Morning. Our contractors and larger growers want to spray small, wet or steep fields where a tractor can't go. I'd like us to build a six-rotor crop-spraying drone with a 22 litre (22 kg) tank and a spray boom, about 200 a year. Full, it must stay under 50 kg at take-off. It should empty the tank in 5 minutes or less and fly at least 6 minutes on a charge. The outer nozzles should be at least 1.4 m apart, and it has to land in 100 mm stubble without touching them. Crews carry it on a 1.5 x 1 m load bed under a cover 0.7 m high.

It runs at 44.4 V, to suit our field chargers, from the packs our dealers already stock: 22.2 V, 22 Ah, 210 x 105 x 70 mm, 2.45 kg each. It will be drenched in chemicals and hosed down every evening. Stalks will catch the boom in forward flight, and somebody will lean on its end, so allow 20 N there. The tank must come out by hand, without tools, for rinsing. A motor has to be changeable in the field without a soldering iron. Anyone standing beside the aircraft on the ground must be able to make every drive safe with one action.

Parts and our own labour should stay under 5,000 euros, without packs. We're a small farm-machinery maker, remember. We have no dust extraction for cutting carbon sheet, and I won't pay for an injection mould for anything we need fewer than 500 of a year.

## Design

### What 50 kg asks of six rotors

At the mass limit each rotor hovers with 50 × 9.81 / 6 = 82 N. For gusts and climbing I want nearly twice that: 150 N at about 4,100 rpm, from a 780 mm rotor of 228.6 mm pitch. That thrust is an estimate, to be tested. The rotors stand about 810 mm from the centre. Side and corner shafts are 800 mm apart, so their discs clear by 20 mm.

Two dealer packs in series give 44.4 V. I estimate 125 A in hover at 45 kg. Current grows with mass to the power 1.5, so 50 kg takes about 146 A, and 80% of 22 Ah lasts 7.2 minutes. One pair is enough.

| Motor duty | Torque needed, at most | Motor gives |
|---|---|---|
| Hover at 50 kg | 1,080 W / 326 rad/s = 3.3 N·m | 3.4 N·m rated |
| Full thrust, 350 A in all | 2,590 W / 429 rad/s = 6.0 N·m | 7.6 N·m peak |

Hover leaves 3% on an estimated current, so the windings' temperature has to be tested. The motors drive directly. Two 6901 bearings carry each shaft, and a screwed retainer takes the lift.

### Where the liquid and the folds go

| Choice | Alternative | Why it loses |
|---|---|---|
| Tank through the frame | Wholly on top | Liquid's centre 229 mm above the arms instead of 21 mm; 836 mm tall on these legs |
| | Wholly below | Filler and lift-out end up under the frame |
| Arms fold sideways | Fixed | 2 × (810 + 390) = 2,400 mm wide |
| | Fold down | Side rotor and pod reach 532 mm below a fold that is 449 mm above ground |
| 2 mm aluminium plates | Carbon plates | Lighter, but we can't cut them, and buying them cut works against the price |

The tank's sump passes through both plates, mostly in the front half, and the packs lie under the rear half. Their moments nearly cancel: 22 kg × 37 mm forward against 4.9 kg × 144 mm aft. Emptying the tank changes the trim by 8 N·m, which four corner rotors, 695 mm fore and aft, correct with 3 N each.

### Crossing the folded arms

Side arms swing forward. Corner arms swing across nose and tail, where each rotor's centre ends 103 mm past the middle, so a level pair would collide. Their hinges therefore lean 11°: over 378 mm one arm rises 72 mm and the other falls as much. The blades fold back along the arms.

Folded width is 2 × (336 + 20 + 82) = 876 mm. The corner rotors' centres lie 581 mm from the middle, and hub and blade root add about 70 mm, so the length is about 1,300 mm.

### Holding an open arm without play

Full thrust bends a side fold with 150 N × 474 mm = 71 N·m. Over a lever of about 20 mm that is 3.6 kN, shared about evenly by the hinge pin and a hasp on the other side. A 5 mm pin in double shear sees 1,800 / (2 × 19.6) = 46 MPa.

An M5 screw in the hasp's nose draws the joint shut and also bolts the hasp down. It must preload more than 1.8 kN, which takes about 2 N·m. The faces touch only on the hinge's side, so this preload reaches both pins.

Inboard is a 35 × 2 mm aluminium tube. At its dowel holes it sees 150 N × 644 mm / 1,367 mm³ = 71 MPa. The holes' edges see two to three times that; fatigue there has to be worked out. Outboard is a bought 32 × 1.5 mm carbon tube.

### Spraying, and a boom that gives way

Two bought pumps give 3 L/min each. Eight 110-015 nozzles pass about 0.59 L/min each at 3 bar, 4.7 L/min together. The wing tube itself carries the liquid, which saves a hose along it.

Each wing turns on a bolt between friction washers. Disc springs press them with 750 N, for an estimated 2.4 N·m. Air drag at 10 m/s needs about 0.3 N·m. A stalk pushes the tip back with 2.4 / 0.486 = 5 N. In the other directions 20 N at the tip gives 8.1 N·m at the first nozzle hole, about 80 MPa in the 16 × 0.8 mm stainless tube.

### Current and water

The packs meet in a 250 A fuse. Thick leads run to a power board between the plates, and each arm has its own 80 A fuse there. Arm leads run inside the tubes, with braided sleeving through the fold. A gasketed hatch and sponge bulkheads close the power bay, and foam seals close the motor pods. The compass sits in the nose, far from the pack leads.

A stop switch in the tail cuts the line that enables all six motor controllers and both pumps. While the rotors turn nobody can reach it, as their discs extend 810 + 390 = 1,200 mm from the centre. So a bought radio stop button, not in the parts list yet, must go with every aircraft, on a stake 3 m from the landing mark, 1.8 m outside the discs. It shares the handset's radio link, and makes the flight controller drop the same line, but only on the ground. The rotors mustn't start unless the flight controller hears the button.

### Materials and processes at 200 aircraft

| Pieces | Material | Process, and what it asks |
|---|---|---|
| Plates, boom plates, battery tray | Aluminium 6061 and 5052 | Laser-cut, the folded ones in 5052; flat outlines |
| Fold halves, 1,200 of each | 6061-T6 | Extruded section with the lugs on it, then milled |
| Sockets, wing roots | 6061-T6 | Milled from block |
| Motor mounts, 1,200 | A356 | Gravity die cast with 3° draft, then milled |
| Bells, motor bases | 6061-T6 | Turned |
| Blades, 1,200 of each hand | PA6-GF30 round a steel bush | Injection moulded; cored root |
| Pod covers and lenses, 1,200 of each | PC | One mould each, run in two colours |
| Tube tees | PA6-GF30 | Injection moulded half-shells |
| Tank, 200 | PP, 3 mm | Rotationally moulded; openings cut afterwards |
| Nose and tail bands, camera housing | PA12 | Sintered from powder; no mould |
| Wing tubes and plugs | Stainless 316 | Sawn; turned |

Stators, magnets, bearings, pumps, nozzles, carbon tubes (cut and drilled), radar, camera and flight controller are bought.

### Building it and keeping it running

Motors and pods are built on the bench and clamped to their arms. Sockets, members, bands and boards go on the bottom plate, then arms, tray, legs, boom and nose. The top plate closes over the finished wiring. The tank follows, then propellers and packs.

For a motor change, the propeller and pod come off, and the controller unscrews and pulls off its three bullet plugs. For rinsing, four thumb screws free two sliding keepers, two hoses pull out, two sensor plugs unscrew by hand, and the tank lifts out.

### Check against the brief

- **22 L:** met; the tank holds 23.2 L.
- **Under 50 kg:** not shown yet; 26 + 22 = 48 kg leaves 2 kg on an estimate. The target was 45 kg (23 kg dry), but adding up the pieces gives nearer 26 kg dry. Weigh the first one; above 28 kg dry, the folds must be lightened.
- **6 minutes' flight:** 7.2 estimated at 50 kg; to be tested.
- **Tank empty in 5 minutes:** 22 / 4.7 = 4.7 at 3 bar; to be tested.
- **44.4 V, stocked packs:** met, 2 × 22.2 V from two of them.
- **Nozzles 1.4 m apart:** met, 1.63 m. Spacing is uneven, with 330 mm between the inner two.
- **100 mm stubble:** met; the lowest nozzle tip is at 125 mm.
- **Load bed:** met, about 1,300 × 876 × 628 mm within 1,500 × 1,000 × 700.
- **Boom:** the wing tube bears 20 N by calculation, 80 MPa against about 205 at yield; bending of the plates and legs isn't worked out, and must be before release. Stalks fold it back; a knock from behind meets a solid stop. To be tested.
- **Tank by hand, motor without soldering:** met, with thumb screws, push-in hoses and bullet plugs.
- **One-action stop:** met by the tail switch with the rotors at rest, and, once the radio stop button is added, at the landing spot while they turn, but only for whoever stands near its stake. After a landing elsewhere it isn't met until they stand still: the button is out of reach, and the stop has to come from the handset. Both gaps stay open: everyone who comes near must carry a button, if you agree that this is enough. Before release it has to be tested that the button stops every drive on the ground and does nothing in flight.
- **Hosing down and chemicals:** to be tested. Solvents in some sprays crack polycarbonate; if a soak test shows it, the pods need another plastic.
- **5,000 euros:** not costed; quotes and our hours have to be added up. Aluminium plates, moulded blades, extruded folds and shared pod moulds serve it.
- **No injection mould under 500 a year:** met; the smallest run is 800. Tank caps, neck rings and bungs must be machined.

Full thrust draws 350 A through a 250 A fuse, which should hold for about two minutes. If it blows in flight the aircraft falls, and the motor controllers alone let through 6 × 80 = 480 A, which can blow it within seconds. So the flight controller adds up the currents they report, caps the total at 350 A, and allows more than 250 A for at most 30 seconds in any two minutes. That costs some climb: 250 A gives about 82 × (250 / 146)^(2/3) = 117 N per rotor, 1.4 times hover. The cap has to be tested before release.

Weak spots still open: each fold needs a hex key, and a front corner arm must fold before the side arm next to it, so the arms need numbers. Folded arms are held only by straps, to be tested on a rough track.

design.py (build123d, millimetres) builds the pieces and their assembly, and ends with product, the parts list, where each made piece names the folder of its shop programs. Part 1 of 4:

FILE: design.py
"""Six-rotor crop sprayer with a 22 litre tank and a folding boom. The nose points to -y."""
import math
from collections import defaultdict
from functools import cache

from build123d import *


# ---------------------------------------------------------------- sizes
# Centre frame
ARM_Z, FRAME_H, PLATE_T = 449, 50, 2
FLOOR_Z, ROOF_Z = ARM_Z - FRAME_H / 2, ARM_Z + FRAME_H / 2
BELLY_Z, DECK_Z = FLOOR_Z - PLATE_T, ROOF_Z + PLATE_T
FRAME_X, NOSE_Y, NOSE_CORNER = 163, 286, (99, 281)
SIDE_ROOT, CORNER_ROOT, CORNER_ANGLE = (186, 0), (150, 238), 60  # middle of each socket's face
SIDE_REACH, CORNER_REACH = 624, 528  # socket to rotor
MEMBER_W, MEMBER_WEB, MEMBER_FLANGE, MEMBER_FROM, MEMBER_TO = 14, 2.5, 6, 28, 205
MEMBER_X, MEMBER_HOLES, MEMBER_TOP_SCREWS = 155, (60, 82, 104, 126, 170), (60, 170)
BEAM_L, BEAM_Y, BEAM_HOLES = 200, 54, (-85, 85)
BAND_WALL, BAND_SCREWS = 2.5, [(-66, 277), (66, 277)]
HATCH, HATCH_Y, HATCH_RIM, HATCH_T, SPONGE_T, SPONGE_SQUEEZED = (150, 156), 148, 14, 1.5, 2, 1.4
HATCH_SCREWS, HATCH_PADS = [(x, y) for x in (-82, 82) for y in (-60, 0, 60)] + [(x, y) for x in (-35, 35) for y in (-85, 85)], (-35, 35)
BULKHEAD_T, BULKHEAD_LEADS = 12, {"front": [(138, -11), (129, -11), (121, -11)], "side": [(119, 12), (119, 3), (111, 7)], "pump": (139, 17), "nose": (139, 10)}  # x, and z from the arms
PADS, PAD_T, HATCH_PAD_T = [(x, y) for x in (-1, 1) for x, y in ((x * 132, -130), (x * 122, 110), (x * 40, 251), (x * 40, -251))], 6, 3
KEEPER, KEEPER_AT, KEEPER_SCREWS, KEEPER_SLIDE = (32, 46), (107, -28), [(24, -12), (24, 12)], 10
SUMP_GAP, TRIM_PLAY, TRIM_LIP = 4, 0.3, (3.5, 1.2)
BELLY_PORTS, PORT_D = [(-63, -243), (63, -243), (0, -227), (-126, 68), (126, 68), (-117, 193), (117, 193)], 12
ANTENNA_Y, ANTENNA_PORT, MAST_D, MAST_L = 377, (0, 359), 14, 41

# Arm socket and root tube
SOCKET_L, SOCKET_W, SOCKET_NOSE, SOCKET_SEAT, SLIT = 40, 54, (8, 46), 37, 1.5
SOCKET_SCREWS, SOCKET_PINCH, PINCH_SEAT = [(x, y) for x in (-7, -33) for y in (-16, 16)], [(-16, 22), (-26, 22)], 11
ROOT_D, ROOT_WALL, PIN_HOLE, FOLD_AT = 35, 2, 3.1, 150
DOWEL_X, DOWEL_D, DOWEL_L = -20, 4, 10  # it sets the lean of the fold

# Arm fold: x along the arm from the parting, the hinge at -y, the hasp at +y
FOLD_D, FOLD_BORE, FOLD_ROOT_L, FOLD_TIP_L, FOLD_SEAT, BOND, TUBE_PLAY = 42, 28, 66, 70, 14, 0.1, 0.1
TIP_SCREW, FOLD_LAND, FOLD_RELIEF = 58, 4, 0.2  # the halves touch only on the hinge's side of FOLD_LAND, so that the draw screw loads both pins
FOLD_SCREWS, FOLD_SPOT, FOLD_LEAN, FOLD_RANGE = (-53, -23), FOLD_D / 2 - 0.3, 11, 90  # corner hinges lean, so that a pair of arms crosses
PIN_Y, PIN_D, KNUCKLE_R, KNUCKLE_H, KNUCKLE_GAP, KNUCKLE_BACK, KNUCKLE_CUT = -20, 5, 5.5, 28, 14, 12, 3.5
LUG_W, LUG_L, HASP_PIVOT, HASP_PIN_D = 22, 10, (-36, 26), 5
BOSS_X, BOSS_L, BOSS_R, BOSS_PLAY = 14, 20, 7, 0.6
HASP_W, HASP_END, HASP_NOSE, HASP_TOP, HASP_RAIL, HASP_TAIL, HASP_RAMP, HASP_RANGE = 36, -70, 35, 30.5, 19.5, 26.3, 2, 10
HASP_RING_X, HASP_GROOVES, HASP_GROOVE, HASP_CORNERS, HASP_CHANNEL, TONGUE_W = 17, (21, 28, 35), (4, 3.5), (4, 13), LUG_W + 0.6, KNUCKLE_GAP - 0.2
DRAW_L, DRAW_POCKET, DRAW_TURNS = 12, (5.3, 2.5), 4  # an M5 screw in the hasp's nose enters the boss: it draws the fold tight, and bolts the hasp down
SPRING_X, SPRING_D, SPRING_WIRE, SPRING_SEATS, SPRING_FREE = -52, 6, 0.7, (19.5, 29), 12.5
ARM_D, ARM_WALL = 32, 1.5

# Motor mount and pod: origin on the rotor's axis, level with the arm's
MOUNT_R, MOUNT_T, MOUNT_WAIST, MOUNT_L, MOUNT_BARREL, MOUNT_SEAT, MOUNT_EAR, MOUNT_SLIT = 46, 8, (-62, 25.5), 95, 39, 52, 7, -64
MOUNT_PINCH, MOUNT_SPOT, MOUNT_SCREW = [(x, y) for x in (-85, -72) for y in (-21, 21)], 6, (-78, MOUNT_BARREL / 2 - 0.3)
MOUNT_GUTTER, MOUNT_HOLE, PHASE_HOLE, LEAD_HOLE, LEAD_Z = (28, 36, 4), 21, 7, 15, -8
MOUNT_PILOT, MOUNT_THREAD, SOLDER_ROOM, DRAINS, DRAIN_W = 2.2, 6, (15, 28, 1), (-14, 14, 120, 240), 4
ARM_LEADS, SEAL_L, PHASE_LEAD, PHASE_BUSH_H = [(5.5, 3.2, 1.2), (5.5, -3.2, 1.2), (3, 0, -4.2)], 5, 5.5, 7  # plus, minus, signal: diameter, and place in the lead seal
POD_R, POD_SHIFT, POD_SHOULDER, POD_H, POD_WALL, POD_TAIL = 54, 4, 9, 30, 2, -60
POD_SCREWS, LENS_T, SEAL_W, SEAL_GAP, SEAL_T = [(0, -39.5), (0, 39.5)], 2, 1.5, 1, 1.4
ESC_R, ESC_TAIL, ESC_NOTCH, ESC_SCREWS, ESC_GAP, PCB_T = 43, (-42, 29.5), (14, 33.5), [(x, side * y) for x, y in ((-38, 25.5), (11.5, 37)) for side in (-1, 1)], 1, 1.6
ESC_SUPPLY, ESC_SIGNAL, PHASES, BULLET_D, BULLET_OUT, BULLET_L = [(-28.3, 6.7), (-28.3, -6.7)], (-38.3, -16.5), [(28.5, -14.5), (32, 0), (28.5, 14.5)], 4, 5, 9
# Board terminals: thread, side, height, pins in a row, their pitch, diameter and hole. Ring lugs: stud, palm across and thick, length, barrel.
ESC_TERMINAL, PACK_TERMINAL, ARM_LUG, PACK_LUG = (4, 10.4, 6, 3, 4.435, 1.5, 1.85), (8, 16, 14, 6, 2.54, 1.55, 1.5), (4, 8.5, 1, 14, 5.5), (8, 16, 2.5, 30, 11)

# Motor: 36 slots, 42 poles, two 6901 bearings
BELL_D, BELL_WALL, BELL_FOOT, BELL_EDGE, BELL_ROOF, BELL_TOP, BELL_CROWN = 86, 1.2, 9.5, 41, 39.5, 46.5, 60
BELL_VENT, VENT_R, VENT_ANGLES = 10, 24, (56, 90, 124)  # air enters beside the hub, and is flung out under the skirt
STATOR_D, STATOR_BORE, STATOR_Z, STATOR_H, SLOTS, POLES, AIR_GAP = 77, 50, 14, 21, 36, 42, 0.4
BEARING_D, BEARING_OUT, BEARING_W, BEARING_Z = 12, 24, 6, (6, 30)
BASE_SPIGOT, BASE_FLANGE, BASE_TOP, BASE_PCD, BASE_POCKET, POCKET_PCD = 30, 54, 37, 40, (8, 26), 39
SHAFT_SEAT, SHAFT_PRESS, SHAFT_HEAD, SHAFT_HEAD_T, COLLAR_D, RETAINER_T, RETAINER_HOLE = 13, 0.04, 18, 2.5, 15.5, 2, 5.3
SHAFT_SHORT = 0.5  # the retainer clamps the inner rings and their spacer, clear of the shaft's end

# Propeller: 780 x 228.6
PROP_R, PROP_PITCH, HUB_W, HUB_JAW, HUB_PLATE_T, HUB_SCREW_X, HUB_SINK, HUB_WINDOW, PIVOT_X = 390, 228.6, 26, 7, 4, 25, 1, 38, 43
BLADE_ROOT_R, BLADE_ROOT_T, WASHER_T, SLEEVE_D, SLEEVE_BORE, BLADE_RANGE = 14, 9, 1.6, 8, 5.2, 91
EYE_D, EYE_BORE, EYE_GROOVE = 11, 8.1, (10, 3)  # the steel bush that is moulded into the root: 1.8 kN at full speed is 35 MPa at its edge
EYE_CORING, SHANK_CORING, SHANK_SLOTS = (8.6, 10.8, 4), (2.8, 27, 3), [(7.5, -10), (12.5, -3.4), (12.5, 3.4), (7.5, 10)]  # a groove in each face of the eye, slots under the shank
GATE_FLAT = 0.6  # a flat on the root's end sinks the gate, so that its vestige clears the hub's pillar
WAVE_D, WAVE_BORE, WAVE_POCKET, BLADE_PLAY = 12, 9, 1.2, 0.3  # a wave spring under each blade takes up the play, and gives the friction
HUB_GAP = BLADE_PLAY + BLADE_ROOT_T + 2 * WASHER_T
BLADE_Z = BELL_TOP + HUB_JAW + BLADE_PLAY + WASHER_T + BLADE_ROOT_T / 2
# radius, leading edge, trailing edge, thickness, share of the full pitch angle and camber
BLADE_ROWS = [(PIVOT_X + 15, BLADE_ROOT_R, -BLADE_ROOT_R, BLADE_ROOT_T, 0), (70, 15, -17.5, 6, 0.3), (86, 17, -27, 5.4, 0.75), (103, 20, -36, 4.5, 1), (125, 21, -39, 4.4, 1), (155, 21, -37, 4.3, 1), (190, 19, -33, 4, 1),
              (230, 17, -28, 3.7, 1), (270, 15, -23, 3.3, 1), (310, 13, -18, 2.9, 1), (350, 11, -13, 2.4, 1), (PROP_R - 0.1, 8, -8, 1.8, 1)]
BLADE_CAMBER = 0.07  # of the chord: a rotor hovers with 74 N at 2950 rpm, and gives 150 N at the 4100 rpm that 44.4 V turn it at
BLADE_CONE = 0.5

# Tank: origin in the middle of the face that it stands on
TANK_Z, TANK_WALL, TANK_EDGE = DECK_Z + PAD_T, 3, 5
# y, half width, height of the belt, shoulder across and high, height of the deck and of the spine
TANK_ROWS = [(-283, 52, 23, 42, 32, 34, 34), (-282, 80, 35, 66, 48, 50, 50), (-274, 104, 44, 87, 59, 61, 61), (-259, 120, 49, 101, 67, 69, 70), (-239, 133, 53, 112, 75, 79, 82), (-213, 146, 57, 122, 85, 91, 99),
             (-182, 158, 59, 131, 95, 101, 117), (-152, 167, 60, 137, 99, 104, 129), (-130, 172, 60, 138, 98, 102, 121), (-105, 161, 59, 135, 98, 97, 96), (-75, 155, 58, 134, 93, 89, 86),
             (-38, 151, 58, 132, 93, 90, 88), (0, 148, 56, 126, 94, 97, 97), (38, 145, 54, 120, 88, 110, 120), (85, 143, 54, 117, 82, 107, 118), (132, 143, 53, 119, 81, 101, 106),
             (162, 161, 51, 131, 82, 99, 103), (198, 149, 56, 124, 84, 99, 101), (230, 130, 70, 114, 92, 103, 105), (252, 118, 83, 107, 99, 107, 109), (264, 108, 83, 98, 98, 105, 106),
             (269, 92, 76, 83, 90, 97, 98)]
# y, half width, height of the middle, half depth
HANDLE_ROWS = [(-225, 30, 60, 15), (-192, 38, 82, 22), (-157, 33, 105, 25), (-120, 23, 125, 18), (-72, 19, 133, 13), (-22, 19, 131, 13), (20, 23, 122, 16), (60, 32, 103, 21), (105, 34, 86, 21)]
NECK_Y, NECK_LEAN, NECK_D, NECK_TOP, NECK_MOUTH, NECK_PITCH, RING_H = 146, 8, 116, 117, 100, 3, 16
RING_BORE, RING_BEAD, SPIGOT_PLAY, HANDLE_BLEND, NECK_BLEND = 95, (1.5, 1.2), 0.2, 9, 4
SUMP_W, SUMP_L, SUMP_Y, SUMP_R, SUMP_SIDE, SUMP_EDGE, SUMP_WAIST, KEEL, KEEL_Y, KEEL_DEPTH = 228, 244, -90, 50, 152, 12, 8, (120, 124), -42, 214
TANK_PORTS, TANK_PORT_D, BUNG_D, BUNG_H, BUNG_THREAD = [(0, -78), (0, -40)], 20, 30, 12, 16
CAP_D, CAP_H, CAP_T, CAP_RIBS, CAP_RECESS, GASKET_T, VENT_D = 125, 21, 3, 18, (NECK_D + 0.4, 6), 2, 8
GASKET_SQUEEZED, PORT_FLATS, CAP_GASKET_T, CAP_GASKET_SQUEEZED = 0.8 * GASKET_T, 24, 3, 2

# Landing gear
GEAR_Y, LEG_HALF, LEG_TOP_X, SKID_X, SKID_L = 11, 93, 151, 288, 484
LEG_D, SKID_D, BRACE_D, TUBE_WALL, BRACE_Z = 20, 18, 16, 1.5, 181
GRIP_D, GRIP_L, SKID_CAP_T = 34, 126, 8
SKID_Z = GRIP_D / 2
SPLAY = math.degrees(math.atan2(SKID_X - LEG_TOP_X, BELLY_Z - SKID_Z))
LEG_SPAN = math.hypot(SKID_X - LEG_TOP_X, BELLY_Z - SKID_Z)
LEG_SEAT, LEG_SOCKET_D, LEG_SOCKET_L, LEG_HEAD, LEG_SCREW_Y, LEG_SCREW_SEAT = 12, 27, 46, (28, 58, 14), 22, 8
LEG_LUG, LEG_LUG_W, LEG_PINCH, LEG_PINCH_Z, LEG_SLIT_END, SLIT_SAW = 20, 11, 15, -39, -36, 40
TEE_WALL, TEE_GAP, TEE_BOSS_D, TEE_CLEAR_H, TEE_PILOT_H = 3, 0.3, 7, 3.3, 7.5
SKID_TEE, BRACE_TEE = ((-22, 22), 56), ((-38, 32), 44)  # ends of the run, length of the branch
SKID_TEE_SCREWS, BRACE_TEE_SCREWS = [(15, 14), (15, 48)], [(-20, 14), (11, 14), (4, 36), (-15, -14)]
PEG_AT, PEG_D, PEG_H = 32, 4, 2.5  # a peg in each shell of a brace tee enters the brace
LASHING, LASHING_XS = (28, 20), (45, 70, 95, 120)  # four straps that tie the folded arms together are kept rolled round the rear brace in flight

# Boom
BOOM_PLATE_T, UNDER_PLATE_T, BOOM_PIVOT, BOOM_RISE, BOOM_SWEEP, BOOM_RANGE = 5, 2.5, (335, 236), 11, 1.5, 90
CLAMP_Z, CLAMP_H, CLAMP_PAD, CLAMP_SCREW_X, CLAMP_EAR, CLAMP_NECK = 229, 20, 19, 21, (26, 5), LEG_SOCKET_D / 2
TAB_X, TAB_DROP, TAB_BEND = (189, 252), 38, 7.5
WING_ROOT, WING_TAIL, WING_KNEE, WING_NOSE, WING_SEAT, WING_PIVOT_D, BARB_X = 22, 20, 22, (38, 60), 40, 6.05, 26
SPACER_D, SPACER_L, PIVOT_HOLE = 10, WING_ROOT + 2 * WASHER_T, 6.2
DISC_SPRINGS = (18, 6.2, 1.9)  # a pair under the pivot's nut keeps 750 N on the washers, 2.4 N m of friction
BOOM_SPACERS, INNER_NOZZLE_X = [(282, -27), (282, 27)], 165
WING_D, WING_WALL, WING_END, STATIONS, MARKER_AT = 16, 0.8, 483, (80, 276, 472), 404
NOZZLE_DROP, NOZZLE_CAP, VALVE_DROP, VALVE_OUT, WING_PLUG = 58, 22, 33, 27, (8, 3)  # the plug's spigot and head

# Nose
FACE_Y, FACE_T, FACE_W, FACE_Z, FACE_NECK, FACE_FLANGE = -272, 3, 192, (278, 356), 84, 36
FACE_SCREWS = [(x, y) for x in (-20, 20) for y in (-257, -243)]
PUMP_X, PUMP_Z, PUMP_BOX, PUMP_WINDOW, PUMP_SCREWS = 63, 317, (58, 52, 72), (22, 30), [(x, z) for x in (-23, 23) for z in (-29, 29)]
RADAR_BOX, RADAR_Z, RADAR_GLAND, RADAR_SCREWS = (66, 28, 72), 319, 20, [(x, z) for x in (-22, 22) for z in (-25, 25)]
HEAD_W, HEAD_DEPTH, HEAD_H, HEAD_Z, HEAD_WALL, HEAD_BOW = 110, 52, (30, 46), 385, 2.5, 200
HEAD_SCREWS, LAMP_X, LAMP_SIZE, CAMERA_D, CAMERA_L = [(-14, 25), (14, 25), (-22, -13), (22, -13)], 38, (22, 13), 14, 26

# Battery bay and electronics
PACK, PACK_X, PACK_Y = (105, 210, 70), 55, 144
TRAY_W, TRAY_Y, TRAY_Z, TRAY_T, TRAY_SIDE = 262, (40, 248), 332, 2, 24
LIP_W, LIP_HEIGHTS = 216, (24, 12)  # the packs lie between two lips, and are lifted over the low rear one
WHIPS, WHIP_THREAD, WHIP_L = BELLY_PORTS[5:], 6.35, 70  # the radio link's antennas hang from the tray
POST, POSTS, RAIL, RAIL_Z = (12, 16), [(x, y) for x in (-120, 120) for y in (48, 170)], (4, 14, 170), 378
STRAP_W, STRAP_T, STRAP_YS = 25, 1.5, (105, 215)
PDB, PDB_T, PDB_Y, PDB_Z, PDB_SCREWS = (104, 104), 2, 122, FLOOR_Z + 6, [(x, y) for x in (-28, 28) for y in (-46, 34)]
PLUG_X, PLUG_YS, PACK_POLES, PACK_LEAD, LUG_SPLAY, PACK_VOLTS = 35, (-28, -3, 22), [(-42, 42), (42, 42)], 11, 10, 44.4
PUMP_SOCKET, CONVERTER_SOCKET, PILOT_SOCKET, PLUG_PINS = (43, -46), (0, 46), (0, -47), (PLUG_X + 4, 10.9, 3.8)  # pins: those of XT90PW
SHELF, SHELF_RISE, SHELF_T, PILOT_BOX, PILOT_PITCH, PILOT_PLUG = (66, 90), 18, 1.5, (46, 64, 15), 8.5, (7, 4, 3)
INLET_X, INLET, INLET_SCREW, INLET_POLE, STOP_X, PANEL_THREAD, PANEL_T = 34, (38, 20), 15, 9, 82, 12, 8  # those of a QS12 socket
UNIT_BOX, UNIT_AT = (34, 40, 14), (72, 222)  # the converter; the receiver lies opposite
COMPASS_BOX, COMPASS_Y, COMPASS_PEG, COMPASS_PEGS = (24, 18, 12), -270, (3, 1.8), [(-8, -3), (8, -3)]  # in the nose, far from the pack leads; two pegs set it square to the frame
FUSE_BOX, FUSE_Y, FUSE_SCREW, FUSE_EAR, FUSE_STUDS = (80, 32, 24), 212, 46, 4, 50.8  # studs: those of a MEGA fuse

CUT, BOTH = Mode.SUBTRACT, Mode.INTERSECT
TAP_DRILL = {3: 2.5, 4: 3.3, 5: 4.2, 6: 5, 8: 6.8}
CLEAR = {3: 3.4, 4: 4.5, 5: 5.5, 6: 6.6}
CLINCH = {3: (4.2, 6.3, 1.5), 4: (5.4, 7.9, 2)}  # hole, and the nut's diameter and height
UP, DOWN = (0, 0, 1), (0, 0, -1)
ALONG_X = Plane.YZ  # sketch x, y = y, z
ALONG_Y = Plane.XZ  # sketch x, y = x, z; its normal is -y


# ---------------------------------------------------------------- features
def sin(angle):
    return math.sin(math.radians(angle))


def cos(angle):
    return math.cos(math.radians(angle))


def tan(angle):
    return math.tan(math.radians(angle))


def outline(corners, plane=Plane.XY):
    """A sketch of straight lines; a third number rounds that corner."""
    if sum(a[0] * b[1] - a[1] * b[0] for a, b in zip(corners, corners[1:] + corners[:1])) < 0:
        corners = corners[::-1]
    with BuildSketch(plane) as sketch:
        with BuildLine():
            Polyline(*[c[:2] for c in corners], close=True)
        make_face()
        for x, y, *radius in corners:
            if radius:
                fillet(sketch.vertices().sort_by_distance((x, y, 0))[0], radius[0])
    return sketch.sketch


def oblong(width, height, radius=0, at=(0, 0)):
    """The corners of a rectangle."""
    return [(at[0] + sx * width / 2, at[1] + sy * height / 2, radius)[:3 if radius else 2] for sx, sy in ((-1, -1), (1, -1), (1, 1), (-1, 1))]


def both_sides(corners):
    """Corners above the x axis, with their mirror image."""
    return corners + [(c[0], -c[1], *c[2:]) for c in corners[::-1] if c[1]]


def prism(corners, start, end, plane=Plane.XY, mode=Mode.ADD, taper=0):
    extrude(outline(corners, plane.offset(start)), abs(end - start), dir=plane.z_dir * (end - start), taper=taper, mode=mode)


def turned(profile, at=(0, 0, 0), way=UP, mode=Mode.ADD):
    """Revolves (radius, height) corners about the line through at."""
    across = Plane(at, z_dir=way).x_dir
    revolve(outline(profile, Plane(at, x_dir=across, z_dir=across.cross(Vector(way)))), Axis(at, way), mode=mode)


def rod(diameter, at, way, length, mode=Mode.ADD):
    extrude(Face(Wire.make_circle(diameter / 2, Plane(at, z_dir=way))), length, dir=way, mode=mode)


def hole(diameter, at, way, depth, lead=0):
    """A flat-bottomed hole, with a lead-in chamfer at its mouth."""
    r = diameter / 2
    turned([(0, 0), *([(r + lead, 0), (r, lead)] if lead else [(r, 0)]), (r, depth), (0, depth)], at, way, CUT)


def tapped(size, at, way, depth):
    """A blind thread, drilled half a diameter deeper."""
    hole(size, at, way, depth)
    hole(TAP_DRILL[size], at, way, depth + size / 2)


def countersink(size, at, way):
    turned([(0, 0), (1.125 * size, 0), (0, 1.125 * size)], at, way, CUT)


def hexagon(flats, at, way, length, mode=Mode.ADD):
    prism([(flats / 2 / cos(30) * cos(a), flats / 2 / cos(30) * sin(a)) for a in range(0, 360, 60)], 0, length, Plane(at, z_dir=way), mode)


def on_circle(diameter, count, start=0):
    return [(diameter / 2 * cos(start + 360 * k / count), diameter / 2 * sin(start + 360 * k / count)) for k in range(count)]


def make_tube(outside, inside, length):
    with BuildPart() as tube:
        with BuildSketch():
            Circle(outside / 2)
            Circle(inside / 2, mode=CUT)
        extrude(amount=length)
    return tube.part


# ---------------------------------------------------------------- centre frame
# name, socket, heading, reach, roll of the fold, spin seen from above (1: anticlockwise)
ARMS = [("right", SIDE_ROOT, 0, SIDE_REACH, 0, 1),
        ("rear right", CORNER_ROOT, CORNER_ANGLE, CORNER_REACH, 180 + FOLD_LEAN, -1),
        ("rear left", (-CORNER_ROOT[0], CORNER_ROOT[1]), 180 - CORNER_ANGLE, CORNER_REACH, FOLD_LEAN, 1),
        ("left", (-SIDE_ROOT[0], 0), 180, SIDE_REACH, 180, -1),
        ("front left", (-CORNER_ROOT[0], -CORNER_ROOT[1]), 180 + CORNER_ANGLE, CORNER_REACH, 180 + FOLD_LEAN, 1),
        ("front right", (CORNER_ROOT[0], -CORNER_ROOT[1]), -CORNER_ANGLE, CORNER_REACH, FOLD_LEAN, -1)]


def beside(root, heading, x, y):
    """A point of a socket, in the plan of the frame."""
    return root[0] + x * cos(heading) - y * sin(heading), root[1] + x * sin(heading) + y * cos(heading)


BAND_END = beside(CORNER_ROOT, CORNER_ANGLE, -SOCKET_NOSE[0], SOCKET_W / 2)
SOCKET_HOLES = [beside(root, heading, x, y) for _, root, heading, *_ in ARMS for x, y in SOCKET_SCREWS]
BAND_HOLES = [(x, end * y) for end in (-1, 1) for x, y in BAND_SCREWS]
BEAM_SCREWS = [(x, BEAM_Y + MEMBER_X - FRAME_X) for x in BEAM_HOLES]
LEG_YS = (GEAR_Y - LEG_HALF, GEAR_Y + LEG_HALF)
TOP_SCREWS = [(side * MEMBER_X, end * y) for side in (-1, 1) for end in (-1, 1) for y in MEMBER_TOP_SCREWS] + BEAM_SCREWS
BOTTOM_SCREWS = [(side * MEMBER_X, end * MEMBER_HOLES[-1]) for side in (-1, 1) for end in (-1, 1)] + BEAM_SCREWS
LEG_HOLES = [(side * MEMBER_X, y + dy) for side in (-1, 1) for y in LEG_YS for dy in (-LEG_SCREW_Y, LEG_SCREW_Y)]
KEEPER_HOLES = [(side * (KEEPER_AT[0] + x), KEEPER_AT[1] + y) for side in (-1, 1) for x, y in KEEPER_SCREWS]
HATCH_HOLES = [(x, HATCH_Y + y) for x, y in HATCH_SCREWS]
PDB_HOLES = [(x, PDB_Y + y) for x, y in PDB_SCREWS]
FUSE_HOLES = [(side * FUSE_SCREW, FUSE_Y) for side in (-1, 1)]


def round_sump(gap):
    return oblong(SUMP_W + 2 * gap, SUMP_L + 2 * gap, SUMP_R + gap, (0, SUMP_Y))


def frame_plate():
    """What both plates share: the outline over members, sockets and bands, the tank's opening, and their screw holes."""
    half, nose = SOCKET_W / 2, SOCKET_NOSE[1] / 2
    corner = lambda x, y: beside(CORNER_ROOT, CORNER_ANGLE, x, y)
    waist = (FRAME_X, corner(0, -half)[1] - (corner(0, -half)[0] - FRAME_X) * tan(CORNER_ANGLE))
    quarter = [(SIDE_ROOT[0], nose), (SIDE_ROOT[0] - SOCKET_NOSE[0], half), (FRAME_X, half, 2), (*waist, 2), corner(-SOCKET_NOSE[0], -half), corner(0, -nose), corner(0, nose),
               (*BAND_END, 1), (*NOSE_CORNER, 60)]
    prism(both_sides(quarter + [(0, NOSE_Y, 1000)] + [(-c[0], *c[1:]) for c in quarter[::-1]]), 0, PLATE_T)
    prism(round_sump(SUMP_GAP), 0, PLATE_T, mode=CUT)
    plate_holes(CLEAR[4], SOCKET_HOLES)
    plate_holes(CLEAR[3], BAND_HOLES)


def plate_holes(diameter, points, thickness=PLATE_T):
    extrude([Face(Wire.make_circle(diameter / 2, Plane((x, y, 0)))) for x, y in points], thickness, dir=UP, mode=CUT)


def make_top_plate():
    with BuildPart() as plate:
        frame_plate()
        prism([(-42, NOSE_Y - 6), (42, NOSE_Y - 6), (12, ANTENNA_Y + 12, 10), (-12, ANTENNA_Y + 12, 10)], 0, PLATE_T)  # antenna tongue
        prism(oblong(*HATCH, 15, (0, HATCH_Y)), 0, PLATE_T, mode=CUT)
        plate_holes(CLEAR[5], TOP_SCREWS + [(0, ANTENNA_Y)])
        plate_holes(CLINCH[3][0], HATCH_HOLES)
        plate_holes(PORT_D, [ANTENNA_PORT])
    return plate.part


def make_bottom_plate():
    with BuildPart() as plate:
        frame_plate()
        plate_holes(CLEAR[5], BOTTOM_SCREWS + LEG_HOLES)
        plate_holes(CLEAR[4], POSTS)
        plate_holes(CLINCH[4][0], KEEPER_HOLES + FACE_SCREWS + FUSE_HOLES)
        plate_holes(CLINCH[3][0], PDB_HOLES)
        plate_holes(PORT_D, BELLY_PORTS)
        plate_holes(COMPASS_PEG[0] + 0.3, [(x, COMPASS_Y + y) for x, y in COMPASS_PEGS])
    return plate.part


def hatch_plan(thickness):
    prism(oblong(HATCH[0] + 2 * HATCH_RIM, HATCH[1] + 2 * HATCH_RIM, 15), 0, thickness)
    plate_holes(CLEAR[3], HATCH_SCREWS, thickness)


def make_hatch():
    with BuildPart() as lid:
        hatch_plan(HATCH_T)
    return lid.part


def make_hatch_gasket():
    with BuildPart() as gasket:  # closed-cell EPDM sponge
        hatch_plan(SPONGE_T)
        prism(oblong(*HATCH, 15), 0, SPONGE_T, mode=CUT)
    return gasket.part


BULKHEAD_HOLES = [*zip(2 * [lead[0] for lead in ARM_LEADS], BULKHEAD_LEADS["front"] + BULKHEAD_LEADS["side"]), (4.5, BULKHEAD_LEADS["pump"]), (3, BULKHEAD_LEADS["nose"])]


def make_bulkhead():
    near, flange, web, half = BEAM_L / 2, FRAME_X - MEMBER_W, FRAME_X - MEMBER_WEB, FRAME_H / 2
    with BuildPart() as wall:  # closed-cell sponge that shuts the bay between cross beam and side member
        prism(both_sides([(near, half), (flange, half), (flange, half - MEMBER_FLANGE), (web - 2, half - MEMBER_FLANGE), (web, half - MEMBER_FLANGE - 2)]), 0, BULKHEAD_T)
        prism(oblong(8, 4.4, at=(POSTS[2][0], -half)), 0, BULKHEAD_T, mode=CUT)
        for diameter, place in BULKHEAD_HOLES:
            plate_holes(diameter, [place], BULKHEAD_T)
    return wall.part


def make_edge_trim():
    reach, lip = TRIM_LIP
    with BuildPart() as trim:  # it centres the sump, and keeps it off the top plate's edge
        prism(round_sump(SUMP_GAP + reach), -lip, PLATE_T + lip)
        prism(round_sump(SUMP_GAP + reach), 0, PLATE_T, mode=CUT)
        prism(round_sump(SUMP_GAP), 0, PLATE_T)
        prism(round_sump(TRIM_PLAY), -lip, PLATE_T + lip, mode=CUT)
    return trim.part


def member_section():
    """The extruded channel; its web is the frame's outer face, at x = 0."""
    half = FRAME_H / 2
    return both_sides([(0, half), (-MEMBER_W, half), (-MEMBER_W, half - MEMBER_FLANGE), (-MEMBER_WEB - 2, half - MEMBER_FLANGE), (-MEMBER_WEB, half - MEMBER_FLANGE - 2)])


def make_side_member():
    with BuildPart() as member:
        prism(member_section(), -MEMBER_FROM, -MEMBER_TO, ALONG_Y)
        prism([(0, MEMBER_TO), (-MEMBER_W, MEMBER_TO), (-MEMBER_W, MEMBER_TO - MEMBER_W * tan(CORNER_ANGLE))], -FRAME_H, FRAME_H, mode=CUT)
        for y in MEMBER_HOLES:
            hole(5, (MEMBER_X - FRAME_X, y, FRAME_H / 2), DOWN, FRAME_H)
    return member.part


def make_cross_beam():
    with BuildPart() as beam:
        prism(member_section(), -BEAM_L / 2, BEAM_L / 2, ALONG_Y)
        for y in BEAM_HOLES:
            hole(5, (MEMBER_X - FRAME_X, y, FRAME_H / 2), DOWN, FRAME_H)
    return beam.part


def band():
    """The curved wall between two corner sockets, with a screw column at each side."""
    def plan(inset):
        end = (BAND_END[0] - 0.5 - inset * 0.6, BAND_END[1] - inset * 1.05)
        right = [end, (NOSE_CORNER[0] - inset * 0.55, NOSE_CORNER[1] - inset, 60 - inset)]
        return right + [(0, NOSE_Y - inset, 1000)] + [(-c[0], *c[1:]) for c in right[::-1]]
    prism(plan(0) + plan(BAND_WALL)[::-1], 0, FRAME_H)
    for x, y in BAND_SCREWS:
        prism(oblong(7, 8.5, 3, (x, y + 0.75)), 0, FRAME_H)
        hole(2.3, (x, y, 0), UP, FRAME_H)


def make_nose_band():
    with BuildPart() as part:
        band()
    return part.part


def make_tail_band():
    with BuildPart() as part:
        band()
        prism(oblong(114, PANEL_T, 1, (0, NOSE_Y - PANEL_T / 2)), 3, FRAME_H - 3)  # flat pad for the sockets and the lamp
        for side in (-1, 1):
            prism(oblong(*INLET, 3, (side * INLET_X, FRAME_H / 2)), -NOSE_Y, -NOSE_Y + 10, ALONG_Y, CUT)
            for z in (-INLET_SCREW, INLET_SCREW):
                hole(2.3, (side * INLET_X, NOSE_Y, FRAME_H / 2 + z), (0, -1, 0), 10)
        hole(PANEL_THREAD + 0.3, (0, NOSE_Y, FRAME_H / 2), (0, -1, 0), 10)
        rod(20, (STOP_X, NOSE_Y - 3, FRAME_H / 2), (0, -1, 0), 9)
        hole(PANEL_THREAD + 0.3, (STOP_X, NOSE_Y, FRAME_H / 2), (0, -1, 0), 14)
        hole(4, (0, NOSE_Y, FRAME_H - 11), (0, -1, 0), 10)
    return part.part


def make_keeper():
    with BuildPart() as keeper:  # it lies on the ledge of the sump's waist, and slides clear when its thumb screws are eased
        prism(oblong(*KEEPER, 4, (KEEPER[0] / 2, 0)), 0, PLATE_T)
        with BuildSketch(), Locations(*((x - KEEPER_SLIDE / 2, y) for x, y in KEEPER_SCREWS)):
            SlotCenterToCenter(KEEPER_SLIDE, CLEAR[4])
        extrude(amount=PLATE_T, mode=CUT)
    return keeper.part


def make_mast():
    with BuildPart() as mast:
        r = MAST_D / 2
        turned([(0, 0), (r - 0.5, 0), (r, 0.5), (r, MAST_L - 0.5), (r - 0.5, MAST_L), (0, MAST_L)])
        tapped(5, (0, 0, 0), UP, 11)
        tapped(5, (0, 0, MAST_L), DOWN, 11)
    return mast.part


# ---------------------------------------------------------------- arms
def make_arm_socket():
    with BuildPart() as socket:
        prism(oblong(SOCKET_W, FRAME_H), -SOCKET_L, -SOCKET_NOSE[0], ALONG_X)
        prism(oblong(SOCKET_NOSE[1], FRAME_H), -SOCKET_NOSE[0], 0, ALONG_X)
        hole(ROOT_D, (0, 0, 0), (-1, 0, 0), SOCKET_SEAT, lead=0.8)
        hole(ROOT_D - 2 * ROOT_WALL, (-SOCKET_L, 0, 0), (1, 0, 0), SOCKET_L, lead=0.8)
        prism(oblong(SOCKET_W / 2, SLIT, at=(SOCKET_W / 4, 0)), -SOCKET_L, 0, ALONG_X, CUT)
        for x, y in SOCKET_SCREWS:
            tapped(4, (x, y, FRAME_H / 2), DOWN, 8)
            tapped(4, (x, y, -FRAME_H / 2), UP, 8)
        for x, y in SOCKET_PINCH:
            hole(8, (x, y, FRAME_H / 2), DOWN, FRAME_H / 2 - PINCH_SEAT)
            hole(CLEAR[4], (x, y, PINCH_SEAT), DOWN, PINCH_SEAT)
            tapped(4, (x, y, 0), DOWN, 11)
        hole(DOWEL_D, (DOWEL_X, 0, 0), UP, FRAME_H / 2)
    return socket.part


ROOT_L = SOCKET_SEAT + FOLD_AT - FOLD_SEAT


def upright(lean):
    """What is up in the aircraft, as a leaning fold sees it."""
    return Vector(0, sin(lean), cos(lean))


def root_tube(lean):
    with BuildPart() as tube:  # x = 0 is the fold's parting
        rod(ROOT_D, (-FOLD_SEAT, 0, 0), (-1, 0, 0), ROOT_L)
        hole(ROOT_D - 2 * ROOT_WALL, (-FOLD_SEAT, 0, 0), (-1, 0, 0), ROOT_L)
        for x in FOLD_SCREWS:
            hole(PIN_HOLE, (x, 0, 0), (0, -1, 0), ROOT_D)  # the tips of the fold's screws pin it
        hole(DOWEL_D + 0.05, Vector(DOWEL_X - FOLD_AT, 0, 0) + upright(lean) * ROOT_D, -upright(lean), 2 * ROOT_D)
    return tube.part


def make_root_tube():
    return root_tube(0)


def make_corner_root_tube():
    return root_tube(FOLD_LEAN)


def make_arm_tube(reach, lean):
    rotor = reach - FOLD_AT
    with BuildPart() as tube:  # x = 0 is the fold's parting; a screw's tip in each end holds the rotor upright
        rod(ARM_D, (FOLD_SEAT, 0, 0), (1, 0, 0), rotor - MOUNT_SEAT - FOLD_SEAT)
        hole(ARM_D - 2 * ARM_WALL, (0, 0, 0), (1, 0, 0), rotor)
        hole(PIN_HOLE, (TIP_SCREW, 0, 0), (0, -1, 0), ARM_D)
        hole(PIN_HOLE, Vector(rotor + MOUNT_SCREW[0], 0, 0) + upright(lean) * ARM_D, -upright(lean), 2 * ARM_D)
    return tube.part


SLOT_FLOOR, EAR_ROOM_Y = KNUCKLE_R + 0.1, PIN_Y + KNUCKLE_R + 0.3
EAR_ROOM = [(-FOLD_D, EAR_ROOM_Y), (SLOT_FLOOR, EAR_ROOM_Y, 4.1), (SLOT_FLOOR, -FOLD_D), (-FOLD_D, -FOLD_D)]  # what the tip gives up to the root's ears


def knuckle(way, back):
    """A hinge knuckle from above: it reaches over the parting toward way, and back into its own half."""
    inner, outer, end = PIN_Y + KNUCKLE_R, PIN_Y - KNUCKLE_R, way * KNUCKLE_R
    return [(back, inner), (end - way * KNUCKLE_CUT, inner), (end, inner - KNUCKLE_CUT), (end, outer, KNUCKLE_R - 0.01), (back, outer)]


def fold_section(*lugs):
    """The extrusion that a half of the fold is cut from, as (y, z); each lug: how far it stands out, and its width."""
    with BuildSketch() as section:
        Circle(FOLD_D / 2)
        for reach, width in lugs:
            with Locations((reach / 2, 0)):
                Rectangle(abs(reach), width)
        Circle(FOLD_BORE / 2, mode=CUT)
    return section.sketch


def fold_root_section():
    return fold_section((PIN_Y - KNUCKLE_R, KNUCKLE_H), (HASP_TOP, LUG_W))


def fold_tip_section():
    return fold_section((PIN_Y - KNUCKLE_R, TONGUE_W), (HASP_TOP, LUG_W))


def tube_screw(x):
    hole(6, (x, -FOLD_SPOT, 0), (0, -1, 0), 1)
    hole(3, (x, 0, 0), (0, -1, 0), FOLD_D)


def make_fold_root():
    with BuildPart() as half:
        rod(FOLD_D, (0, 0, 0), (-1, 0, 0), FOLD_ROOT_L)
        prism(knuckle(1, -KNUCKLE_BACK), -KNUCKLE_H / 2, KNUCKLE_H / 2)
        prism(oblong(2 * SLOT_FLOOR, -2 * PIN_Y, at=(0, PIN_Y)), -KNUCKLE_GAP / 2, KNUCKLE_GAP / 2, mode=CUT)  # its floor stops the folded arm
        prism(oblong(LUG_L, HASP_TOP, at=(HASP_PIVOT[0], HASP_TOP / 2)), -LUG_W / 2, LUG_W / 2)
        hole(ROOT_D + BOND, (-FOLD_ROOT_L, 0, 0), (1, 0, 0), FOLD_ROOT_L - FOLD_SEAT, lead=0.8)
        hole(FOLD_BORE, (0, 0, 0), (-1, 0, 0), FOLD_ROOT_L)
        hole(PIN_D, (0, PIN_Y, KNUCKLE_H / 2), DOWN, KNUCKLE_H)
        hole(HASP_PIN_D, (*HASP_PIVOT, LUG_W / 2), DOWN, LUG_W)
        hole(SPRING_D + 0.5, (SPRING_X, SPRING_SEATS[0], 0), (0, 1, 0), 3)
        for x in FOLD_SCREWS:
            tube_screw(x)
    return half.part


def make_fold_tip():
    r, width = FOLD_D / 2, TONGUE_W
    with BuildPart() as half:
        turned([(0, 0), (r, 0), (r, FOLD_TIP_L - 3 * tan(60)), (r - 3, FOLD_TIP_L), (0, FOLD_TIP_L)], way=(1, 0, 0))
        prism(knuckle(-1, KNUCKLE_BACK), -width / 2, width / 2)
        prism(oblong(BOSS_L, LUG_W, at=(BOSS_X, 0)), 0, -r, ALONG_Y)
        prism(oblong(BOSS_L, LUG_W, BOSS_R, (BOSS_X, 0)), -r, -HASP_TOP, ALONG_Y)
        edge = BOSS_X - BOSS_L / 2
        prism([(edge, HASP_TOP - HASP_RAMP), (edge + HASP_RAMP, HASP_TOP), (edge, HASP_TOP)], -LUG_W, LUG_W, mode=CUT)  # lead-in for the hasp
        hole(DRAW_POCKET[0], (edge + BOSS_L, HASP_PIVOT[1], 0), (-1, 0, 0), DRAW_POCKET[1])
        prism(oblong(r, FOLD_D, at=(FOLD_LAND + r / 2, 0)), 0, FOLD_RELIEF, ALONG_X, CUT)
        tube_screw(TIP_SCREW)
        hole(ARM_D + BOND, (FOLD_TIP_L, 0, 0), (-1, 0, 0), FOLD_TIP_L - FOLD_SEAT, lead=0.8)
        hole(FOLD_BORE, (0, 0, 0), (1, 0, 0), FOLD_TIP_L)
        for side in (-1, 1):
            prism(EAR_ROOM, side * width / 2, side * r, mode=CUT)
        hole(PIN_D, (0, PIN_Y, width / 2), DOWN, width)
    return half.part


def make_hasp():
    r, heel, (width, depth) = FOLD_D / 2, HASP_PIVOT[0] - 6, HASP_GROOVE
    with BuildPart() as hasp:
        prism(both_sides([(HASP_END, HASP_W / 2, HASP_CORNERS[0]), (HASP_NOSE, HASP_W / 2, HASP_CORNERS[1])]), -HASP_RAIL, -HASP_TOP, ALONG_Y)
        prism(oblong(2 * r, HASP_CHANNEL), HASP_END, HASP_NOSE, ALONG_X, CUT)
        prism([(HASP_END, 0), (HASP_NOSE, 0), (HASP_NOSE, r + HASP_RAMP), (HASP_NOSE - HASP_RAMP, r), (BOSS_X + 4, r), (BOSS_X + 4, 1), (heel, 1), (heel, HASP_TAIL), (HASP_END, HASP_TAIL)], -HASP_W, HASP_W, mode=CUT)
        prism(oblong(BOSS_L + 2 * BOSS_PLAY, HASP_CHANNEL, BOSS_R, (BOSS_X, 0)), 0, -HASP_TOP, ALONG_Y, CUT)
        prism(oblong(LUG_L + 5, HASP_CHANNEL, 2.2, (HASP_PIVOT[0], 0)), 0, -HASP_TOP, ALONG_Y, CUT)
        with BuildSketch(ALONG_Y.offset(-HASP_TOP)), Locations((HASP_RING_X, 0)):  # curved ribs behind the ring
            for radius in HASP_GROOVES[::-1]:
                Circle(radius + width / 2)
                Circle(radius - width / 2, mode=CUT)
            Rectangle(HASP_W + width, 3 * HASP_W, align=(Align.MIN, Align.CENTER), mode=CUT)
        extrude(amount=depth, mode=CUT)
        hole(SPRING_D + 0.5, (SPRING_X, SPRING_SEATS[1], 0), (0, -1, 0), HASP_TOP)
        hole(HASP_PIN_D + 0.1, (*HASP_PIVOT, HASP_W / 2), DOWN, HASP_W)
        hole(5, (BOSS_X, HASP_PIVOT[1], 0), (1, 0, 0), HASP_NOSE)
    return hasp.part


HINGE_PIN, HASP_PIN, PIN_HEAD, PIN_HEAD_T, PIN_PLAY = (PIN_D, KNUCKLE_H), (HASP_PIN_D, HASP_W), 8, 1.2, 0.03  # each pin: shank and grip
CLIP_GROOVE, CLIP_D, CLIP_T = 4, 9, 0.7  # DIN 6799


def pin_levels(grip):
    """Down from the head: both flanks of the groove, and the end."""
    return -grip - 0.2, -grip - 0.25 - CLIP_T, -grip - 2.4


def clip_pin(shank, grip):
    r, groove, rim, (upper, lower, end) = (shank - PIN_PLAY) / 2, CLIP_GROOVE / 2, PIN_HEAD / 2, pin_levels(grip)
    with BuildPart() as pin:
        turned([(0, PIN_HEAD_T), (rim - 0.4, PIN_HEAD_T), (rim, PIN_HEAD_T - 0.4), (rim, 0), (r, 0), (r, upper), (groove, upper), (groove, lower), (r, lower), (r, end + 0.4), (r - 0.4, end), (0, end)])
    return pin.part


def make_hinge_pin():
    return clip_pin(*HINGE_PIN)


def make_hasp_pin():
    return clip_pin(*HASP_PIN)


def teardrop(radius, shift, tail, half, plane):
    """A circle drawn out toward the arm, where it is cut square."""
    reach, slant = math.hypot(shift - tail, half), math.atan2(half, tail - shift)
    angle = slant - math.acos(radius / reach)
    x, y = shift + radius * math.cos(angle), radius * math.sin(angle)
    with BuildSketch(plane) as sketch:
        with BuildLine():
            ThreePointArc((x, -y), (shift + radius, 0), (x, y))
            Polyline((x, y), (tail, half), (tail, -half), (x, -y))
        make_face()
    return sketch.sketch

@cache
def mount_casting(stock=0):
    """The motor mount as it leaves the die; stock lies on the motor's face."""
    r, (waist, half), (inner, outer, depth), top = MOUNT_BARREL / 2, MOUNT_WAIST, MOUNT_GUTTER, MOUNT_T
    with BuildPart() as mount:
        extrude(teardrop(MOUNT_R, 0, waist, half, Plane.XY), top, taper=3)
        prism(both_sides([(-MOUNT_L + 3, half, 4), (waist + 4, half)]), 0, MOUNT_T, taper=3)
        prism(both_sides([(-MOUNT_L + 3, half, 4), (waist - 1, half, 4)]), 0, -MOUNT_EAR, taper=3)
        turned([(0, -MOUNT_L - 0.5), (r - 1.5, -MOUNT_L + 0.5), (r, -MOUNT_L + 2), (r, -MOUNT_SEAT, 6), (r - 5, -MOUNT_R + 1), (0, -MOUNT_R + 2)], way=(1, 0, 0))
        with BuildSketch(Plane.XY.offset(-r + 2)), Locations((-76, 0)):  # keel under the clamp
            Rectangle(30, 12)
        with BuildSketch(Plane.XY.offset(-POD_H + 1)), Locations((-63, 0)):
            Rectangle(3, 7)
        loft(ruled=True)
        turned([(inner - 0.5, top), (inner + 0.5, MOUNT_T - depth, 1), (outer - 0.5, MOUNT_T - depth, 1), (outer + 0.5, top)], mode=CUT)
        for angle in DRAINS:  # they empty the gutter, and let the motor's air out
            prism(both_sides([(top - depth, DRAIN_W / 2, 1), (top, DRAIN_W / 2 + 0.5)]), outer - 2, MOUNT_R + 4, Plane((0, 0, 0), x_dir=UP, z_dir=(cos(angle), sin(angle), 0)), CUT)
        prism(oblong(*SOLDER_ROOM[:2], 3, (ESC_SUPPLY[0][0], 0)), 0, SOLDER_ROOM[2], mode=CUT, taper=10)  # keeps the terminals' pins off the metal
        if stock:
            turned([(0, top), (inner - 0.5, top), (inner - 0.8, top + stock), (0, top + stock)])
        for x, y in ESC_SCREWS:
            turned([(0, 0), (3.8, 0), (3.3, ESC_GAP), (0, ESC_GAP)], (x, y, 0), DOWN)
    return mount.part


def make_motor_mount():
    with BuildPart() as mount:
        add(mount_casting())
        hole(MOUNT_BARREL + 1, (-MOUNT_L + 1, 0, 0), (-1, 0, 0), 3)
        hole(ARM_D + TUBE_PLAY, (-MOUNT_L + 1, 0, 0), (1, 0, 0), MOUNT_L - 1 - MOUNT_SEAT, lead=0.5)
        hole(LEAD_HOLE, (-MOUNT_SEAT, 0, LEAD_Z), (1, 0, 0), 10)
        prism(oblong(2 * MOUNT_R, SLIT), -MOUNT_L, MOUNT_SLIT, ALONG_X, CUT)
        hole(BASE_SPIGOT + 0.05, (0, 0, MOUNT_T), DOWN, MOUNT_PILOT, lead=0.4)
        hole(MOUNT_HOLE, (0, 0, 0), UP, MOUNT_T)
        for x, y in on_circle(BASE_PCD, 4, 45):
            hole(CLEAR[4], (x, y, 0), UP, MOUNT_T)
            countersink(4, (x, y, 0), UP)
        for x, y in ESC_SCREWS + POD_SCREWS:
            tapped(3, (x, y, -ESC_GAP), UP, MOUNT_THREAD)
        for x, y in PHASES:
            hole(PHASE_HOLE, (x, y, 0), UP, MOUNT_T)
        hole(6, (MOUNT_SCREW[0], 0, MOUNT_SCREW[1]), UP, 1)
        hole(3, (MOUNT_SCREW[0], 0, 0), UP, MOUNT_BARREL)
        for x, y in MOUNT_PINCH:
            hole(6, (x, y, MOUNT_SPOT), UP, 5)
            hole(CLEAR[3], (x, y, 0), UP, MOUNT_T)
            hole(3, (x, y, 0), DOWN, 12)
    return mount.part


def pod_plan(inset, z):
    """The pod's outline at height z, below its shoulder."""
    inset += (POD_H + z) * tan(1)
    return teardrop(POD_R - inset, POD_SHIFT, POD_TAIL + inset, MOUNT_WAIST[1] + 3 - inset * 0.8, Plane.XY.offset(z))


@cache
def pod_body(wall):
    with BuildPart() as body:
        rim = teardrop(MOUNT_R + 0.5 - 1.4 * wall, 0, POD_TAIL + 0.8 + wall, MOUNT_WAIST[1] + 1.5 - wall, Plane.XY)
        loft([rim, pod_plan(wall, -POD_SHOULDER - 0.5 * wall), pod_plan(wall, -POD_H)], ruled=True)
    return body.part


def seal_ring(width, height):
    """Where the pod's seal lies, from the floor of its rebate upward."""
    plan = lambda inset: teardrop(MOUNT_R - 0.1 - inset, 0, POD_TAIL + 0.8 + inset, MOUNT_WAIST[1] + 0.9 - 0.7 * inset, Plane.XY.offset(-SEAL_GAP))
    with BuildPart() as ring:
        extrude(plan(0), height, dir=UP)
        extrude(plan(width), height, dir=UP, mode=CUT)
    return ring.part


def make_pod_cover():
    with BuildPart() as pod:
        add(pod_body(0))
        add(pod_body(POD_WALL), mode=CUT)
        for x, y in POD_SCREWS:
            prism(oblong(12, 16, 2, (x, y + math.copysign(3.5, y))), 0, -POD_WALL, taper=2)
            hole(CLEAR[3], (x, y, 0), DOWN, POD_WALL)
        add(pod_body(0), mode=BOTH)
        add(seal_ring(SEAL_W + 1, SEAL_GAP), mode=CUT)
        rod(MOUNT_BARREL + 2 * SEAL_GAP, (-MOUNT_R - 4, 0, 0), (-1, 0, 0), 20, CUT)
    return pod.part


def make_pod_seal():
    saddle = (POD_TAIL + 0.8, 0, 0)
    with BuildPart() as seal:  # foamed on the cover's rim and round its saddle; the mount squeezes it to SEAL_GAP
        rod(MOUNT_BARREL + 2 * SEAL_GAP, saddle, (1, 0, 0), SEAL_W)
        split(bisect_by=Plane.XY, keep=Keep.BOTTOM)
        add(seal_ring(SEAL_W, SEAL_T))
        rod(MOUNT_BARREL + 2 * (SEAL_GAP - SEAL_T), saddle, (1, 0, 0), SEAL_W, CUT)
    return seal.part


def make_pod_lens():
    height = POD_H - POD_WALL
    with BuildPart() as lens:  # it is bonded into the cover from below
        extrude(pod_plan(POD_WALL + BOND, -POD_H), LENS_T, dir=UP, taper=2)
        for x, y in POD_SCREWS:
            turned([(0, 1), (5.3, 1), (4.7, height), (0, height)], (x, y, -POD_H))
            turned([(0, 0), (3.7, 0), (3.1, height - LENS_T), (CLEAR[3] / 2, height - LENS_T), (CLEAR[3] / 2, height), (0, height)], (x, y, -POD_H), mode=CUT)
    return lens.part


def terminal_pins(terminal, places=((0, 0),)):
    count, pitch = terminal[3:5]
    row = [(k - (count - 1) / 2) * pitch for k in range(count)]
    return [(x + a, y + b) for x, y in places for a in row for b in row]


def make_speed_controller():
    width, floor = ESC_NOTCH
    with BuildPart() as board:
        extrude(teardrop(ESC_R, 0, *ESC_TAIL, Plane.XY), PCB_T, dir=UP)
        for side in (-1, 1):
            prism(oblong(width, 2 * width, 2, (0, side * (floor + width))), 0, PCB_T, mode=CUT)
        plate_holes(3.2, ESC_SCREWS, PCB_T)
        plate_holes(BULLET_OUT + 0.1, PHASES, PCB_T)
        plate_holes(ESC_TERMINAL[-1], terminal_pins(ESC_TERMINAL, ESC_SUPPLY), PCB_T)
    return board.part


# ---------------------------------------------------------------- motor and propeller
BEARING_TOP = BEARING_Z[1] + BEARING_W
MAGNET_TOP, SHAFT_FOOT, BEARING_GAP = STATOR_Z + STATOR_H + 1, BEARING_Z[0] + SHAFT_SHORT, BEARING_Z[1] - BEARING_Z[0] - BEARING_W
BELL_VENTS = [(VENT_R * cos(angle), side * VENT_R * sin(angle)) for side in (-1, 1) for angle in VENT_ANGLES]


def base_profiles():
    """Outside and bore of the motor's base, from below."""
    spigot, flange, seat, bore, foot = BASE_SPIGOT / 2, BASE_FLANGE / 2, STATOR_BORE / 2, BEARING_OUT / 2, BEARING_Z[0]
    outside = [(spigot - 0.4, foot), (spigot, foot + 0.4), (spigot, MOUNT_T), (flange, MOUNT_T), (flange, STATOR_Z), (seat, STATOR_Z), (seat, BASE_TOP - 0.8), (seat - 0.8, BASE_TOP)]
    return outside, [(bore + 0.4, foot), (bore, foot + 0.4), (bore, BEARING_TOP), (MOUNT_HOLE / 2, BEARING_TOP), (MOUNT_HOLE / 2, BASE_TOP)]


def make_motor_base():
    outside, bore = base_profiles()
    with BuildPart() as base:
        turned(outside + bore[::-1])
        for x, y in on_circle(BASE_PCD, 4, 45):
            tapped(4, (x, y, MOUNT_T), UP, 10)
        for x, y in on_circle(POCKET_PCD, 4):  # for lightness; they open downward, so no water stands in them
            hole(BASE_POCKET[0], (x, y, MOUNT_T), UP, BASE_POCKET[1])
    return base.part


def bell_profiles():
    r, inner, seat = BELL_D / 2, BELL_D / 2 - BELL_WALL, SHAFT_SEAT / 2
    outside = [(r, BELL_FOOT), (r, BELL_EDGE), (r - 2.5, BELL_EDGE + 2), (BELL_CROWN / 2, BELL_TOP)]
    return outside, [(inner + 0.4, BELL_FOOT), (inner, BELL_FOOT + 0.4), (inner, MAGNET_TOP), (inner - 2, MAGNET_TOP), (inner - 2, BELL_ROOF), (seat, BELL_ROOF), (seat, BELL_TOP)]


def make_bell():
    outside, inside = bell_profiles()
    with BuildPart() as bell:
        turned(outside + inside[::-1])
        for y in (-HUB_SCREW_X, HUB_SCREW_X):
            hole(5, (y, 0, BELL_TOP), DOWN, BELL_TOP - BELL_ROOF)
        for x, y in BELL_VENTS:
            hole(BELL_VENT, (x, y, BELL_TOP), DOWN, BELL_TOP - BELL_ROOF)
    return bell.part


def shaft_profile(stock=0):
    """From the lower end; stock is left on the two ground seats."""
    r, seat, head, foot, top = BEARING_D / 2 + stock, (SHAFT_SEAT + SHAFT_PRESS) / 2 + stock, SHAFT_HEAD / 2, SHAFT_FOOT, BELL_TOP + SHAFT_HEAD_T
    return [(r - 0.5 - stock, foot), (r, foot + 0.5 + stock), (r, BELL_ROOF), (seat, BELL_ROOF + 1), (seat, BELL_TOP), (head, BELL_TOP), (head, top - 0.5), (head - 0.5, top)]


def make_motor_shaft():
    profile = shaft_profile()
    with BuildPart() as shaft:
        turned([(0, profile[0][1]), *profile, (0, profile[-1][1])])
        tapped(5, (0, 0, SHAFT_FOOT), UP, 10)
    return shaft.part


def make_bearing_spacer():
    return make_tube(BEARING_OUT - 0.1, MOUNT_HOLE, BEARING_GAP)


def make_inner_spacer():
    return make_tube(COLLAR_D, BEARING_D + 0.1, BEARING_GAP)  # as long as the outer one, so that the balls bear none of the clamp


def make_shaft_collar():
    return make_tube(COLLAR_D, BEARING_D + 0.1, BELL_ROOF - BEARING_TOP)


def make_retainer():
    return make_tube(COLLAR_D, RETAINER_HOLE, RETAINER_T)


def make_stator_core():
    with BuildPart() as core:
        with BuildSketch(Plane.XY.offset(STATOR_Z)):
            Circle(STATOR_D / 2)
            Circle(STATOR_D / 2 - 1.2, mode=CUT)
            with PolarLocations(STATOR_D / 2, SLOTS, 180 / SLOTS):
                Rectangle(4, 1.4, mode=CUT)
            Circle(STATOR_BORE / 2 + 2.5)
            with PolarLocations(32.3, SLOTS):
                Rectangle(10.6, 2.4)
            Circle(STATOR_BORE / 2 + 0.025, mode=CUT)
        extrude(amount=STATOR_H)
    return core.part


def make_stator_winding():
    with BuildPart() as coils:
        with BuildSketch(Plane.XY.offset(STATOR_Z - 3)), PolarLocations(32.6, SLOTS):
            Rectangle(8, 4.7)
        extrude(amount=STATOR_H + 6)
        with BuildSketch(Plane.XY.offset(STATOR_Z)), PolarLocations(32.6, SLOTS):
            Rectangle(9, 2.4)
        extrude(amount=STATOR_H, mode=CUT)
        turned(oblong(3, 2, at=(32, STATOR_Z - 3)))
    return coils.part


def make_magnet_ring():
    bore, outer = STATOR_D / 2 + AIR_GAP, BELL_D / 2 - BELL_WALL - 0.025
    with BuildPart() as ring:
        turned([(bore + 1.7, STATOR_Z - 1), (outer, STATOR_Z - 1), (outer, MAGNET_TOP), (bore + 1.7, MAGNET_TOP)])
        with BuildSketch(Plane.XY.offset(STATOR_Z)), PolarLocations(bore + 1, POLES):
            Rectangle(2, 4.8)
        extrude(amount=STATOR_H)
    return ring.part


def make_hub_bar():
    with BuildPart() as bar:
        with BuildSketch():
            SlotCenterToCenter(2 * PIVOT_X, HUB_W)
        extrude(amount=HUB_JAW)
        chamfer(bar.edges().group_by(Axis.Z)[0], 2)
        prism(oblong(2 * (PIVOT_X - BLADE_ROOT_R - 0.3), HUB_W), HUB_JAW, HUB_JAW + HUB_GAP)  # two pillars; their corners stop the blades
        prism(oblong(HUB_WINDOW, HUB_W), HUB_JAW, HUB_JAW + HUB_GAP, mode=CUT)
        hole(SHAFT_HEAD + 0.05, (0, 0, 0), UP, HUB_JAW + HUB_GAP, lead=0.5)
        for side in (-1, 1):
            hole(CLEAR[5], (side * HUB_SCREW_X, 0, 0), UP, HUB_JAW + HUB_GAP)
            hole(5, (side * PIVOT_X, 0, 0), UP, HUB_JAW)
            hole(WAVE_D + 0.5, (side * PIVOT_X, 0, HUB_JAW), DOWN, WAVE_POCKET)
    return bar.part


def make_hub_plate():
    with BuildPart() as plate:
        with BuildSketch():
            SlotCenterToCenter(2 * PIVOT_X, HUB_W - 4)
            RectangleRounded(32, 10, 3.5, mode=CUT)
        extrude(amount=HUB_PLATE_T)
        for side in (-1, 1):
            plate_holes(CLEAR[5], [(side * HUB_SCREW_X, 0), (side * PIVOT_X, 0)], HUB_PLATE_T)
            hole(9.5, (side * HUB_SCREW_X, 0, HUB_PLATE_T), DOWN, HUB_SINK)
            countersink(5, (side * PIVOT_X, 0, HUB_PLATE_T), DOWN)
    return plate.part


def make_blade_sleeve():
    return make_tube(SLEEVE_D, SLEEVE_BORE, HUB_GAP + WAVE_POCKET)


def make_blade_bush():
    bore, r, groove, half, rib = EYE_BORE / 2, EYE_D / 2, EYE_GROOVE[0] / 2, BLADE_ROOT_T / 2, EYE_GROOVE[1] / 2
    return make_round(*both_sides([(bore, half), (r, half), (r, rib), (groove, rib)]))
